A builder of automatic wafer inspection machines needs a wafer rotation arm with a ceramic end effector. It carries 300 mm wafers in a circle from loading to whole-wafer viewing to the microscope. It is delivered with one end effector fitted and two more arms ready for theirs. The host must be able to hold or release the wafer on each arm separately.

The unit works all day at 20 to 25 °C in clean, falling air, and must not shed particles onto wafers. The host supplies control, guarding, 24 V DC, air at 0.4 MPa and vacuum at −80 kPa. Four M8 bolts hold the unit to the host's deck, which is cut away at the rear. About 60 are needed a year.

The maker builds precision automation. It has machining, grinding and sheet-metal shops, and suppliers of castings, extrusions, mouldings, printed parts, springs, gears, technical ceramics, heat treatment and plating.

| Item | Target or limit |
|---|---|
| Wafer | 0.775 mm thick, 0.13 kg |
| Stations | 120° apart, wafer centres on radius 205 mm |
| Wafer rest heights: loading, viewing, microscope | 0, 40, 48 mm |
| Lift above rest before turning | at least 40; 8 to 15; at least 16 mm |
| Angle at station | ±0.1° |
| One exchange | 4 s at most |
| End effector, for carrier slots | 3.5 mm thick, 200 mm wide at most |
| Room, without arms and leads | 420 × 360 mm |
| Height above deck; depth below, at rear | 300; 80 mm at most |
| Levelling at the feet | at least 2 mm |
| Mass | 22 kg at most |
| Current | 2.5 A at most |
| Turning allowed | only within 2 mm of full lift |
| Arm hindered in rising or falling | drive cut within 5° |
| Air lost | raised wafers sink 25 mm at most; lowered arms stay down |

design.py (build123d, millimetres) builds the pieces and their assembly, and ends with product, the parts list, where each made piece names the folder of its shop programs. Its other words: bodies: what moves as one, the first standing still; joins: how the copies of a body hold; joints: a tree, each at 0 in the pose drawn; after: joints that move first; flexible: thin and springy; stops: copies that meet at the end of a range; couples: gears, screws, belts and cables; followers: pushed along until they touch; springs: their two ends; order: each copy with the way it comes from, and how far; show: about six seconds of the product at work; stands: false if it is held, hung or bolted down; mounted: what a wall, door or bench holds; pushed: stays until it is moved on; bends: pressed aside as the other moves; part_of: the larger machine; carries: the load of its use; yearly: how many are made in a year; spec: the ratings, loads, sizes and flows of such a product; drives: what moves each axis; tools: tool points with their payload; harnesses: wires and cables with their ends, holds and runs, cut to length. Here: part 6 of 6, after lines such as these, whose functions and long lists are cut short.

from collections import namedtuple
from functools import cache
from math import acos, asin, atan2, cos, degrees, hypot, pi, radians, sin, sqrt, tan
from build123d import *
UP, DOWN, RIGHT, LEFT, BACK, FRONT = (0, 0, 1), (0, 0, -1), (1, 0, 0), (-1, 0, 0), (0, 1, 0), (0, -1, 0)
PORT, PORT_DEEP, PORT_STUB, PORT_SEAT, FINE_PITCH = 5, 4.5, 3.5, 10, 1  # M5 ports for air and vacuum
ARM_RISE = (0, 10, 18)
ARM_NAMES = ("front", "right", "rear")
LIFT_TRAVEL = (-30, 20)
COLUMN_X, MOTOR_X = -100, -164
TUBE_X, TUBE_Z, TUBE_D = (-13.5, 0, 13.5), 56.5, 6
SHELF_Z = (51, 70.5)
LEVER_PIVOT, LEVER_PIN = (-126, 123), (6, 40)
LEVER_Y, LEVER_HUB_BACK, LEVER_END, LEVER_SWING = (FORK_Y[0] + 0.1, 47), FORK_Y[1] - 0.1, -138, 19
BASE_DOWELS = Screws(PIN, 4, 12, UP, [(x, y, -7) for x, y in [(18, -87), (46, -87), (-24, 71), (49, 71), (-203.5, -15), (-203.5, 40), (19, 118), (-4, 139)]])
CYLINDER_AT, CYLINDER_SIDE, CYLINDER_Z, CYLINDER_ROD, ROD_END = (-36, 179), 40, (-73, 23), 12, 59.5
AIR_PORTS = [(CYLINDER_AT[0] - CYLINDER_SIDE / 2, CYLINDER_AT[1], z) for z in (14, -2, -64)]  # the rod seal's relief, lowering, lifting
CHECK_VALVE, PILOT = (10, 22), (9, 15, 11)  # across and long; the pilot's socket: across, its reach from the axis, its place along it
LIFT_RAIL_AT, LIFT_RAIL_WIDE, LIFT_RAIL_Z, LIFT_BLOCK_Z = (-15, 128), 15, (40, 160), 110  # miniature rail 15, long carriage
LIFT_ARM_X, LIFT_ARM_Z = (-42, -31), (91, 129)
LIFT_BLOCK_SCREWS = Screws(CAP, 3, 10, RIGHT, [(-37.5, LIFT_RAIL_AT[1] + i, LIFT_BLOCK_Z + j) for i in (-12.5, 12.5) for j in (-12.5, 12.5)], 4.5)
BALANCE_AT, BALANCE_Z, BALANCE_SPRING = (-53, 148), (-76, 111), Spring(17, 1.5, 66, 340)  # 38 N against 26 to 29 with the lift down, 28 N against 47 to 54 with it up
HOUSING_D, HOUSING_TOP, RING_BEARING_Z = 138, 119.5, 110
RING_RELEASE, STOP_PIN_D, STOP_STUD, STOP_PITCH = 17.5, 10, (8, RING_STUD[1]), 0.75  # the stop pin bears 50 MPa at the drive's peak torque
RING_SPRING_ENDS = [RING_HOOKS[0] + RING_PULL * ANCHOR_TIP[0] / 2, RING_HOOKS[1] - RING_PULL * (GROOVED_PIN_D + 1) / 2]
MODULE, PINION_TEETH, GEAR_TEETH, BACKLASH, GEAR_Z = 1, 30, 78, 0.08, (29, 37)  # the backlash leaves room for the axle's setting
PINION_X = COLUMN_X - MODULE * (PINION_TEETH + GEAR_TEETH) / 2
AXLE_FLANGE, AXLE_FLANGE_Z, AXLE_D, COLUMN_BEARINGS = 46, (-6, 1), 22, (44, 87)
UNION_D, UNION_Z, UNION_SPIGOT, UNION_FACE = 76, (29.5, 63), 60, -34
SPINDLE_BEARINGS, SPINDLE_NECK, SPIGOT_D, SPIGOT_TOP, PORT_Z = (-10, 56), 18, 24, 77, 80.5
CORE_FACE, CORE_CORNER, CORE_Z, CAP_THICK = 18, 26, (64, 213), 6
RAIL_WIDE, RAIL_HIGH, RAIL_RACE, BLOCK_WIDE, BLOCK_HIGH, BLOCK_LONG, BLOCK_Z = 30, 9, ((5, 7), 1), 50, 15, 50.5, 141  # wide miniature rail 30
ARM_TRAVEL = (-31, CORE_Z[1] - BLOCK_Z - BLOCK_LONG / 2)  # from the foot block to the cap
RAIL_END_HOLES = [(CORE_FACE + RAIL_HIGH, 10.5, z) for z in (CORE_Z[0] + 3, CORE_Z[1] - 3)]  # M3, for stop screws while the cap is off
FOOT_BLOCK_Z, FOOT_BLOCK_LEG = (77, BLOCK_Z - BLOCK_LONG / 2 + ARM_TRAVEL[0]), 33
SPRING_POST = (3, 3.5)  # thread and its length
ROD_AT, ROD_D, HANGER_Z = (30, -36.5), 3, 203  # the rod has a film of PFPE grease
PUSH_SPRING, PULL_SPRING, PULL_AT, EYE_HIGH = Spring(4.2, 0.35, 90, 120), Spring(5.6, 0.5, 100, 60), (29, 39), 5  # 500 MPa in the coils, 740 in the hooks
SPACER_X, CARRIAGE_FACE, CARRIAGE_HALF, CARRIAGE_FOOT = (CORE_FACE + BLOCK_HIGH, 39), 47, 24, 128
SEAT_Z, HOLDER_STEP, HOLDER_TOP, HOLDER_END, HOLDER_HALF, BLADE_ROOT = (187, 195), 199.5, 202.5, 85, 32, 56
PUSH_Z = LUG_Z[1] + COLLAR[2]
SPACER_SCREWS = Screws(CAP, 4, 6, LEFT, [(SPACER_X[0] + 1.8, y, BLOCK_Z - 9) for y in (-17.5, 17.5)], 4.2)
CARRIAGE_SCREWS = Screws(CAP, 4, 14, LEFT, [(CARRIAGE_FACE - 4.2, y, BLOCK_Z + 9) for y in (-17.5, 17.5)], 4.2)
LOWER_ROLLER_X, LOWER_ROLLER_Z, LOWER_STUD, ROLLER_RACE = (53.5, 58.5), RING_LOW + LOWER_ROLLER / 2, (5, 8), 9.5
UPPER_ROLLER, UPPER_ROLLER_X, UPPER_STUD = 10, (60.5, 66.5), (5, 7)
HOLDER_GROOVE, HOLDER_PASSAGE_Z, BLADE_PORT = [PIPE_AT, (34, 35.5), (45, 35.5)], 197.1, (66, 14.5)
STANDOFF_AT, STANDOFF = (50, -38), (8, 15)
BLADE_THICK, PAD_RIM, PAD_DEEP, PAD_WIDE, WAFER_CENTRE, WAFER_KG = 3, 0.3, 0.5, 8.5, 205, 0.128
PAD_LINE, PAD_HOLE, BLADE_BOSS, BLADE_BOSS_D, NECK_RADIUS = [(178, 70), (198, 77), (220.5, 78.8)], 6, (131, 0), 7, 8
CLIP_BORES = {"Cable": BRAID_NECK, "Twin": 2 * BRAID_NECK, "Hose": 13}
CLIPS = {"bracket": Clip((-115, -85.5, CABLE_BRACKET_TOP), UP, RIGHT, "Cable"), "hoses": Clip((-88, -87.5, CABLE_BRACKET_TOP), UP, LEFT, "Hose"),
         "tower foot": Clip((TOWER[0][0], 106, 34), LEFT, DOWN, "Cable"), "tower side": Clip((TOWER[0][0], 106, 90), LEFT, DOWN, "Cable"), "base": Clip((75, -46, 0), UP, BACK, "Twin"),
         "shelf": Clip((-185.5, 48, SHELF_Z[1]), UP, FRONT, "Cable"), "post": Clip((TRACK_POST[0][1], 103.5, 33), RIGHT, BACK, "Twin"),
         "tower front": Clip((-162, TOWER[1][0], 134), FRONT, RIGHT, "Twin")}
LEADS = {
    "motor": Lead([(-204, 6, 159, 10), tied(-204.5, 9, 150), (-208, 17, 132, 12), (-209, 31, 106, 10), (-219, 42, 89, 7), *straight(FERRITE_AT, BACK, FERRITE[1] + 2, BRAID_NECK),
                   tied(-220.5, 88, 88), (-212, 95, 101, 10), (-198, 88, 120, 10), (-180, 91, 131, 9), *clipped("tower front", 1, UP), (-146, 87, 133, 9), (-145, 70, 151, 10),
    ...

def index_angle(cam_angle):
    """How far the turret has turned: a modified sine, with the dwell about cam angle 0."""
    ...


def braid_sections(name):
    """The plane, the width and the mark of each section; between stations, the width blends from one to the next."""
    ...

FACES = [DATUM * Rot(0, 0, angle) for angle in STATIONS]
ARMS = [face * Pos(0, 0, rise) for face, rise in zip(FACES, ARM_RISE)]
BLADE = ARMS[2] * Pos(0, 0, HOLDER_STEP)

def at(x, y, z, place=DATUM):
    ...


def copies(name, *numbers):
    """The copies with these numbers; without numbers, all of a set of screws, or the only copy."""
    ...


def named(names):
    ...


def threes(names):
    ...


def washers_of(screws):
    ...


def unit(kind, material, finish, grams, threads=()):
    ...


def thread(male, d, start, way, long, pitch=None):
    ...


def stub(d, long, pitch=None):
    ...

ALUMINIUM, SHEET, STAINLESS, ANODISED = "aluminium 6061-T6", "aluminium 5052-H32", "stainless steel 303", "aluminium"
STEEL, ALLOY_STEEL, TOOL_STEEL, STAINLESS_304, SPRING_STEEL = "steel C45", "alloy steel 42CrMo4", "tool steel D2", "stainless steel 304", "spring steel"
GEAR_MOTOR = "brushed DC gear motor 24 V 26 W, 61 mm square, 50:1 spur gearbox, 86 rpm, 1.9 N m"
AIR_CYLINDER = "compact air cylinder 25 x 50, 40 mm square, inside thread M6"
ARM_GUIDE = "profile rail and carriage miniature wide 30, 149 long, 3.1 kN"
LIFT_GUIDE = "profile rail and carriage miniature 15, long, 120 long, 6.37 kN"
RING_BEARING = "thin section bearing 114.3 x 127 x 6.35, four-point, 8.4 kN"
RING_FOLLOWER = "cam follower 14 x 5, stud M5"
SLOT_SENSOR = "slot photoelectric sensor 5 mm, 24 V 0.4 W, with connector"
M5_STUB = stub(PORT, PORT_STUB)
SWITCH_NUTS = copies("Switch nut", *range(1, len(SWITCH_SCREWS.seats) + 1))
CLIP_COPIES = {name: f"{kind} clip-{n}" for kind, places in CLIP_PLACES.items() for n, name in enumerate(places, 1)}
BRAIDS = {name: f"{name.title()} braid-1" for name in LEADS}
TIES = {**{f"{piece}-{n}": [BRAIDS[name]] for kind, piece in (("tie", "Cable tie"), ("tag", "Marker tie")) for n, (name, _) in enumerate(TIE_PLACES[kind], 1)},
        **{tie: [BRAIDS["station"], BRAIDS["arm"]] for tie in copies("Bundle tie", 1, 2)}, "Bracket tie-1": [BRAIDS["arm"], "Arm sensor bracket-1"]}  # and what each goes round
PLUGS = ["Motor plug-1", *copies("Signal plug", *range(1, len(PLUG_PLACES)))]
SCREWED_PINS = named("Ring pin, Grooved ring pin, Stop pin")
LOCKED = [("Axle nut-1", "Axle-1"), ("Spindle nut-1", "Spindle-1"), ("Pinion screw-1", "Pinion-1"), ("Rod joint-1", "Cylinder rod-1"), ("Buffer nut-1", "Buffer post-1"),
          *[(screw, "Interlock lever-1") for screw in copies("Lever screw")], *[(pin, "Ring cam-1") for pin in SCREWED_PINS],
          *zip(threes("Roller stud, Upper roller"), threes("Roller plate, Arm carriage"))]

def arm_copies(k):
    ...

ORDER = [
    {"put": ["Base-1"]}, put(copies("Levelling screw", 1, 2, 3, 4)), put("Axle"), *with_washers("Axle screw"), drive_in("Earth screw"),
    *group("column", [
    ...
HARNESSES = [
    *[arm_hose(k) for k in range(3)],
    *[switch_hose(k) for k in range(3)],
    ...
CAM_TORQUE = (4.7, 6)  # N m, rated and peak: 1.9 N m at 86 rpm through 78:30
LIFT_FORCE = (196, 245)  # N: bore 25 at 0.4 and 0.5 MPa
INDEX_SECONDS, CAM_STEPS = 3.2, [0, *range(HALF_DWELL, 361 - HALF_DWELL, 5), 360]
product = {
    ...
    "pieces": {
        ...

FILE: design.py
        "Lever pin": {"bought": "ISO2338 6x40"}, "Guide pin": {"bought": "ISO2338 8x65"}, "Dowel": {"bought": "ISO2338 4x12"}, "Cam dowel": {"bought": "ISO2338 5x20"},
        "Switch nut": {"bought": "CLINCH M3"}, "Clip nut": {"bought": "CLINCH M3"},
        "Housing retaining ring": unit("spiral retaining ring for bore 127, flat wire 3.3 x 0.6, two turns", "stainless steel", "stainless steel", 12),
        "Cam retaining ring": unit("spiral retaining ring for shaft 114.3, flat wire 2.8 x 0.6, two turns", "stainless steel", "stainless steel", 10),
        "Column bearing inner": {"bought": "BEARING 6003"}, "Column bearing outer": {"bought": "BEARING 6003"},
        "Head bearing inner": {"bought": "BEARING 6903"}, "Head bearing outer": {"bought": "BEARING 6903"},
        "Lower bearing inner": {"bought": "BEARING 6902"}, "Lower bearing outer": {"bought": "BEARING 6902"},
        "Upper bearing inner": {"bought": "BEARING 6805"}, "Upper bearing outer": {"bought": "BEARING 6805"},
        "Lever bearing inner": {"bought": "BEARING 686"}, "Lever bearing outer": {"bought": "BEARING 686"},
        "Union seal": {"bought": "ORING 22x1.5", "material": "rubber FKM"}, "Pipe seal": {"bought": "ORING 3x1.5", "material": "rubber FKM"},
        "Port seal": {"bought": "ORING 3x1", "material": "rubber FKM"}, "Foot seal": {"bought": "ORING 6x1", "material": "rubber FKM"},
        "Ring bearing inner": unit(RING_BEARING, "bearing steel", "ground steel", 35), "Ring bearing outer": unit(RING_BEARING, "bearing steel", "ground steel", 48),
        "Axle nut": unit("slotted lock nut KM3, M17x1", "steel", "blackened steel", 13, [thread(False, 17, (0, 0, 0), UP, 5, 1)]),
        "Spindle nut": unit("slotted lock nut KM2, M15x1", "steel", "blackened steel", 10, [thread(False, 15, (0, 0, 0), UP, 5, 1)]),
        "Wave washer": {**unit("wave spring washer for bearing 6001, 27.6 x 23 x 0.3, 40 N", SPRING_STEEL, "bright steel", 0.4), "flexible": True},
        "Shim ring": unit("shim ring DIN988 20 x 28 x 0.2", "steel", "bright steel", 0.5),
        "Spindle key": unit("square-ended parallel key DIN6885 B 5 x 5 x 10", STEEL, "steel", 2),
        "Gearhead": unit(GEAR_MOTOR, "aluminium", "black paint", 380), "Motor can": unit(GEAR_MOTOR, "steel", "#b8a67c zinc", 700),
        "Motor bell": unit(GEAR_MOTOR, "aluminium", "zinc", 140),
        "Brush cap": unit(GEAR_MOTOR, "bakelite", "black plastic", 5), "Motor grommet": unit(GEAR_MOTOR, "PVC", "black plastic", 1), "Gearhead shaft": unit(GEAR_MOTOR, "steel", "steel", 20),
        "Cylinder body": unit(AIR_CYLINDER, "aluminium", ANODISED, 260, [thread(False, PORT, (-CYLINDER_SIDE / 2, y - CYLINDER_AT[1], z), RIGHT, PORT_DEEP) for _, y, z in AIR_PORTS]),
        "Cylinder rod": unit(AIR_CYLINDER, "stainless steel", "chrome", 80, [thread(False, 6, (0, 0, ROD_END), DOWN, 12)]),
        "Arm rail": unit(ARM_GUIDE, "stainless steel", "ground steel", 290, [thread(False, 3, hole, LEFT, 6) for hole in RAIL_END_HOLES]),
        "Arm block": unit(ARM_GUIDE, "stainless steel", "ground steel", 112, [thread(False, 4, (SPACER_X[0], y, z), LEFT, 5) for _, y, z in SPACER_SCREWS.seats + CARRIAGE_SCREWS.seats]),
        "Lift rail": unit(LIFT_GUIDE, "bearing steel", "ground steel", 127),
        "Lift block": unit(LIFT_GUIDE, "bearing steel", "ground steel", 92, [thread(False, 3, (LIFT_ARM_X[1], y, z), RIGHT, 4) for _, y, z in LIFT_BLOCK_SCREWS.seats]),
        "Index follower": unit("cam follower 19 x 6, press-in stud 8", "bearing steel", "ground steel", 16),
        "Roller stud": unit(RING_FOLLOWER, "stainless steel", "stainless steel", 5, stub(*LOWER_STUD)), "Lower roller": unit(RING_FOLLOWER, "stainless steel", "#a3835f nickel", 3),
        "Upper roller": unit("cam follower 10 x 6, stud M5", "stainless steel", "ground steel", 4.5, stub(*UPPER_STUD)),
        "Slot sensor": unit(SLOT_SENSOR, "PBT", "black plastic", 2), "Sensor socket": unit(SLOT_SENSOR, "PA6", "white plastic", 0.5),
        "Vacuum switch": unit("vacuum pressure switch 0 to -100 kPa, 24 V 0.5 W, with lead", "ABS", "#1287d8 plastic", 12),
        "Barb fitting": unit("barb fitting M5 for tube 6 x 4", "brass", "nickel", 1.5, M5_STUB), "Barb elbow": unit("barb elbow M5 for tube 4 x 2.5", "brass", "nickel", 3.5, M5_STUB),
        "Air fitting": unit("push-in fitting M5 for tube 4", "brass", "nickel", 5, M5_STUB),
        "Orifice fitting": unit("push-in fitting M5 for tube 4, with fixed orifice 0.5", "brass", "nickel", 5, M5_STUB),
        "Air elbow": unit("one-way flow control elbow M5 for tube 4", "PBT", "white plastic", 6, M5_STUB),
        "Check valve": unit("pilot-operated check valve M5, pilot for tube 4", "brass", "nickel", 15, [*M5_STUB, thread(False, PORT, (0, 0, CHECK_VALVE[1]), DOWN, PORT_DEEP)]),
        "Spring post": unit("tension spring post M3 with eye", "stainless steel", "stainless steel", 0.7, stub(*SPRING_POST)),
        "Standoff": unit("hexagon standoff M4 x 15, 8 across flats", "stainless steel", "stainless steel", 5, [thread(False, 4, (0, 0, 0), UP, STANDOFF[1])]),
        "Spacer sleeve": unit("spacer sleeve 8 x 4.3 x 6.5", "aluminium", ANODISED, 0.6),
        **{f"{kind} clip": {**unit(f"nylon P-clip {d:g} mm", "PA6", "white plastic", round(0.07 * d, 1)), "flexible": True} for kind, d in CLIP_BORES.items()},
        **{f"{name.title()} braid": {**unit("expandable braided sleeving 12 mm", "PET", "#2c2c31 plastic", 3), "flexible": True} for name in LEADS},
        **{name: {**unit(f"{kind} 2.5 x 100, nylon, 80 N", "PA6", "white plastic", 0.3), "flexible": True}
           for name, kind in [("Cable tie", "cable tie"), ("Bundle tie", "cable tie"), ("Bracket tie", "cable tie"), ("Marker tie", "marker cable tie")]},
        "Ferrite": unit("clip-on ferrite for cable 6.5 mm", "PA6", "white plastic", 18),
        "Motor plug": unit("crimp plug housing 4.2 mm, 2-way, 9 A", "PA6", "white plastic", 1),
        "Signal plug": unit("crimp plug housing 2.54 mm, 3-way, with pins", "PBT", "black plastic", 0.5),
    },
    "bodies": {  # each roller turns on its own stud, and is listed with the body that carries it
        "frame": ["Base-1"],
        "pinion": named("Gearhead shaft, Pinion, Pinion screw"),
        "column": [*named("Cam hub, Cam dowel, Gear, Dwell flag, Column, Column cap, Hand wheel, Column screw, Neck screw, Hand wheel screw, Lower cam screw, Upper cam screw"),
                   *washers_of(copies("Hand wheel screw")), *copies("Index cam", 1, 2), *named("Column bearing outer, Head bearing outer")],
        "turret": [*named("Spindle, Spindle key, Spindle spacer, Spindle nut, Lower bearing inner, Upper bearing inner, Index wheel, Turret core, Turret cap, Core screw, Turret cap screw, "
                          "Core dowel, Rail screw, Corner screw, Foot block screw, Standpipe screw"), *copies("Port seal", *range(1, 7)),
                   *copies("Index follower", *range(1, 7)), *threes("Arm rail, Foot block, Standpipe, Foot seal, Seal seat, Pipe seal, Pipe gland, Rod hanger, Spring rod, Spring post")],
        **{f"{name} arm": arm_copies(k) for k, name in enumerate(ARM_NAMES)},
        "lift": [*named("Lift arm, Lift block, Cylinder rod, Rod joint, Rod hook, Spring seat, Guide pin, Lift flag, Ring plate, Ring housing, Ring bearing outer, Buffer post, Anchor post, Buffer, "
                        "Buffer washer, Buffer nut, Lift block screw, Hook screw, Spring seat screw, Ring plate screw, Rib screw, Housing screw, Housing retaining ring, "
                        "Plate rib, Plate gusset, Plate beam, Beam screw, Post screw"), "Lift bumper-3"],
        "ring": [*named("Ring cam, Ring bearing inner, Cam retaining ring, Trip pin"), *SCREWED_PINS],
        "lever": [*named("Interlock lever, Lever pin, Lever screw, Lever vane, Vane screw"), *threes("Vane washer"), *copies("Lever bearing inner", 1, 2)],
    },
    "joins": [
        *[[a, b, "press"] for a, b in [
            ("Core dowel-1", "Spindle-1"), *[(follower, "Index wheel-1") for follower in copies("Index follower", *range(1, 7))], *zip(threes("Pipe gland"), threes("Standpipe")),
            ("Cam dowel-1", "Cam hub-1"), ("Guide pin-1", "Spring seat-1"), ("Ring bearing outer-1", "Ring housing-1"), ("Ring bearing inner-1", "Ring cam-1"),
            ("Upper bearing outer-1", "Rotary union-1"), ("Column bearing outer-1", "Column-1"), ("Head bearing outer-1", "Column-1")]],
        *[[f"Dowel-{n}", on, "press"] for n, on in enumerate(["Base-1"] * len(BASE_DOWELS.seats) + named("Right post, Rear post, Shelf wall, Shelf wall"), 1)],
        *[[f"Lever bearing {ring}-{n}", on, "press"] for n in (1, 2) for ring, on in (("outer", "Lever wall-1"), ("inner", "Lever pin-1"))],  # the pin is m6
        *[[nut, "Switch plate-1", "press"] for nut in SWITCH_NUTS], *[[nut, "Cable bracket-1", "press"] for nut in copies("Clip nut", 1, 2)],
        *[[f"{name} plug screw-{n}", f"{piece}-{n if name == 'Holder' else 1}", "glue"] for n in (1, 2, 3)  # thread sealant
          for name, piece in [("Riser", "Rotary union"), ("Union", "Rotary union"), ("Holder", "Blade holder")]],
        *[[f"Standpipe screw-{n}", f"Foot block-{n}", "glue"] for n in (1, 2, 3)],  # thread sealant
        *[[f"{a}-{n}", f"{b}-{n}", "glue"] for n in (1, 2, 3)  # epoxy
          for a, b in [("Vacuum pipe", "Blade holder"), ("Holder lid", "Blade holder"), ("Spring rod", "Rod hanger")]],
        ["Channel cover-1", "Blade-1", "glue"], ["Blade-1", "Blade holder-3", "glue"],
        ["Trip pin-1", "Ring cam-1", "glue"],  # retaining compound
        *[[a, b, "glue"] for a, b in LOCKED],
        ["Ferrite-1", "Switch plate-1", "rests"],  # it is also snapped shut round the motor's lead
        *[[tie, held, "tie"] for tie, rounded in TIES.items() for held in rounded],
        *[[CLIP_COPIES[mark], braid, "clamp"] for name, braid in BRAIDS.items() for _, _, mark in braid_sections(name) if mark in CLIPS],
        *[[plug, "Base-1", "rests"] for plug in PLUGS[len(LEADS):]],
    ],

    "joints": [  # the host runs the motor only while the lever's sensor says that the lift is up and the ring has not given way
        {"name": "lift", "type": "slide", "on": "frame", "moves": "lift", "at": at(*LIFT_RAIL_AT, LIFT_BLOCK_Z), "axis": UP, "range": LIFT_TRAVEL},
        {"name": "cam shaft", "type": "hinge", "on": "frame", "moves": "column", "at": at(COLUMN_X, 0, COLUMN_BEARINGS[0]), "axis": DOWN, "after": {"lift": LIFT_TRAVEL[1]}},
        {"name": "motor", "type": "hinge", "on": "frame", "moves": "pinion", "at": at(PINION_X, 0, SHELF_Z[1]), "axis": UP},
        {"name": "turret", "type": "hinge", "on": "frame", "moves": "turret", "at": at(0, 0, SPINDLE_BEARINGS[1]), "axis": UP, "after": {"lift": LIFT_TRAVEL[1]}},
        {"name": "ring release", "type": "hinge", "on": "lift", "moves": "ring", "at": at(0, 0, RING_BEARING_Z), "axis": UP, "range": [0, RING_RELEASE], "after": {"lift": LIFT_TRAVEL[1]}},
        *[{"name": f"{name} arm", "type": "slide", "on": "turret", "moves": f"{name} arm", "at": at(CORE_FACE + RAIL_HIGH, 0, BLOCK_Z, arm), "axis": UP, "range": [end - rise for end in ARM_TRAVEL]}
          for name, arm, rise in zip(ARM_NAMES, ARMS, ARM_RISE)],
        {"name": "interlock", "type": "hinge", "on": "frame", "moves": "lever", "at": at(LEVER_PIVOT[0], LEVER_Y[1], LEVER_PIVOT[1]), "axis": FRONT, "range": [0, LEVER_SWING]},
    ],
    "stops": [
        {"joint": "lift", "at": LIFT_TRAVEL[0], "between": ["Rod hook-1", "Lift bumper-1"]}, {"joint": "lift", "at": LIFT_TRAVEL[1], "between": ["Lift arm-1", "Lift bumper-2"]},
        {"joint": "ring release", "at": 0, "between": ["Ring pin-1", "Buffer-1"]}, {"joint": "ring release", "at": RING_RELEASE, "between": ["Stop pin-1", "Lift bumper-3"]},
        *[{"joint": f"{name} arm", "at": end - rise, "between": [f"Arm block-{n}", stop]}
          for n, (name, rise) in enumerate(zip(ARM_NAMES, ARM_RISE), 1) for end, stop in zip(ARM_TRAVEL, (f"Foot block-{n}", "Turret cap-1"))],
        {"joint": "interlock", "at": 0, "between": ["Interlock lever-1", "Lever wall-1"]}, {"joint": "interlock", "at": LEVER_SWING, "between": ["Interlock lever-1", "Track plate-1"]},
    ],
    "bends": [["Lift bumper-1", "Rod hook-1"], ["Lift bumper-2", "Lift arm-1"]],
    "couples": [{"follows": "motor", "drive": "cam shaft", "ratio": GEAR_TEETH / PINION_TEETH, "between": ["Pinion-1", "Gear-1"]}],
    "followers": [
        {"joint": "turret", "between": ["Index follower-2", "Index cam-1", "Index cam-2"], "pushed": True},  # all six followers meet the cams in turn
        # At the right and rear stations the sinking ring leaves an arm with its upper roller on the track plate or the rest pad
        *[{"joint": f"{name} arm", "between": [f"Lower roller-{n}", "Ring cam-1"], "toward": -1} for n, name in enumerate(ARM_NAMES, 1)],
        {"joint": "interlock", "between": ["Interlock lever-1", "Trip pin-1", "Ring housing-1", "Lever wall-1"], "toward": -1},
    ],
    "springs": [
        {"copy": "Balance spring-1", "from": ["frame", at(*BALANCE_AT, BALANCE_Z[0])], "to": ["lift", at(*BALANCE_AT, BALANCE_Z[1])]},
        {"copy": "Ring spring-1", "from": ["lift", at(*RING_SPRING_ENDS[0])], "to": ["ring", at(*RING_SPRING_ENDS[1])]},
        *[{"copy": f"{name.title()} push spring-1", "from": [f"{name} arm", at(*ROD_AT, PUSH_Z, arm)], "to": ["turret", at(*ROD_AT, HANGER_Z, face)]}
          for name, arm, face in zip(ARM_NAMES, ARMS, FACES)],
        *[{"copy": f"{name.title()} pull spring-1", "from": ["turret", at(*PULL_AT, FOOT_BLOCK_Z[1] + EYE_HIGH, face)], "to": [f"{name} arm", at(*PULL_AT, SEAT_Z[1] - EYE_HIGH, arm)]}
          for name, arm, face in zip(ARM_NAMES, ARMS, FACES)],
    ],
    "drives": [
        {"joint": "cam shaft", "by": ["Motor bell-1", "Gearhead shaft-1"], "rated": CAM_TORQUE[0], "peak": CAM_TORQUE[1], "speed": 198, "brake": False},  # the cams' dwell locks the turret
        # Without air a raised lift stays where it is, or settles at 0, where its spring balances it; a lowered one is held by the air that the check valve traps.
        {"joint": "lift", "by": ["Cylinder body-1", "Cylinder rod-1"], "rated": LIFT_FORCE[0], "peak": LIFT_FORCE[1], "speed": 100, "brake": False},
    ],
    "tools": [{"on": "Blade-1", "at": at(WAFER_CENTRE, 0, BLADE_THICK + PAD_RIM, BLADE), "payload_kg": WAFER_KG}],
    "carries": [{"on": ["Blade-1"], "newtons": round(9.81 * WAFER_KG, 1)}],
    "harnesses": HARNESSES,
    "order": ORDER,
    "show": [
        {"move": {"right arm": 0}, "seconds": 0.02},
        {"move": {"lift": LIFT_TRAVEL[0], "right arm": 0, "rear arm": 0}, "seconds": 0.6},
        {"move": {"lift": 0, "right arm": 0, "rear arm": 0}, "seconds": 0.6, "steady": True},
        {"move": {"lift": ARM_RISE[1], "right arm": 0}, "seconds": 0.2, "steady": True},
        {"move": {"lift": LIFT_TRAVEL[1]}, "seconds": 0.2, "steady": True},
        *[{"move": {"cam shaft": b, "turret": round(index_angle(b), 3)}, "seconds": round(INDEX_SECONDS * (b - a) / 360, 3), "steady": True} for a, b in zip(CAM_STEPS, CAM_STEPS[1:])],
        {"move": {"lift": ARM_RISE[1]}, "seconds": 0.25, "steady": True},
        {"move": {"lift": 0, "front arm": ARM_RISE[1]}, "seconds": 0.25, "steady": True},
        {"move": {"lift": LIFT_TRAVEL[0], "front arm": ARM_RISE[1], "right arm": ARM_RISE[2] - ARM_RISE[1]}, "seconds": 0.75, "steady": True},
    ],
    "spec": {
        "grams": 18700,
        "wafer": 300, "volts": 24, "watts": 47, "range_c": [20, 25],
        "loads": [{"joint": "lift", "newtons": LIFT_FORCE[1]}, {"joint": "cam shaft", "newton_metres": CAM_TORQUE[1]}],
        "mates": [["Blade-1", "end effector 300"], ["Manifold-1", "M5"]],  # a blade for 300 mm carriers is under 3.5 thick
        "flows": [{"of": "air", "bar": -0.8, "in": at(x, UNION_FACE - 8, TUBE_Z), "out": out, "bore": 1.5} for x, out in zip(TUBE_X, [
            *[at(*BLADE_PORT, HOLDER_STEP - 0.5, arm) for arm in ARMS[:2]], at(*PAD_LINE[0], 2, BLADE)])],
    },
}
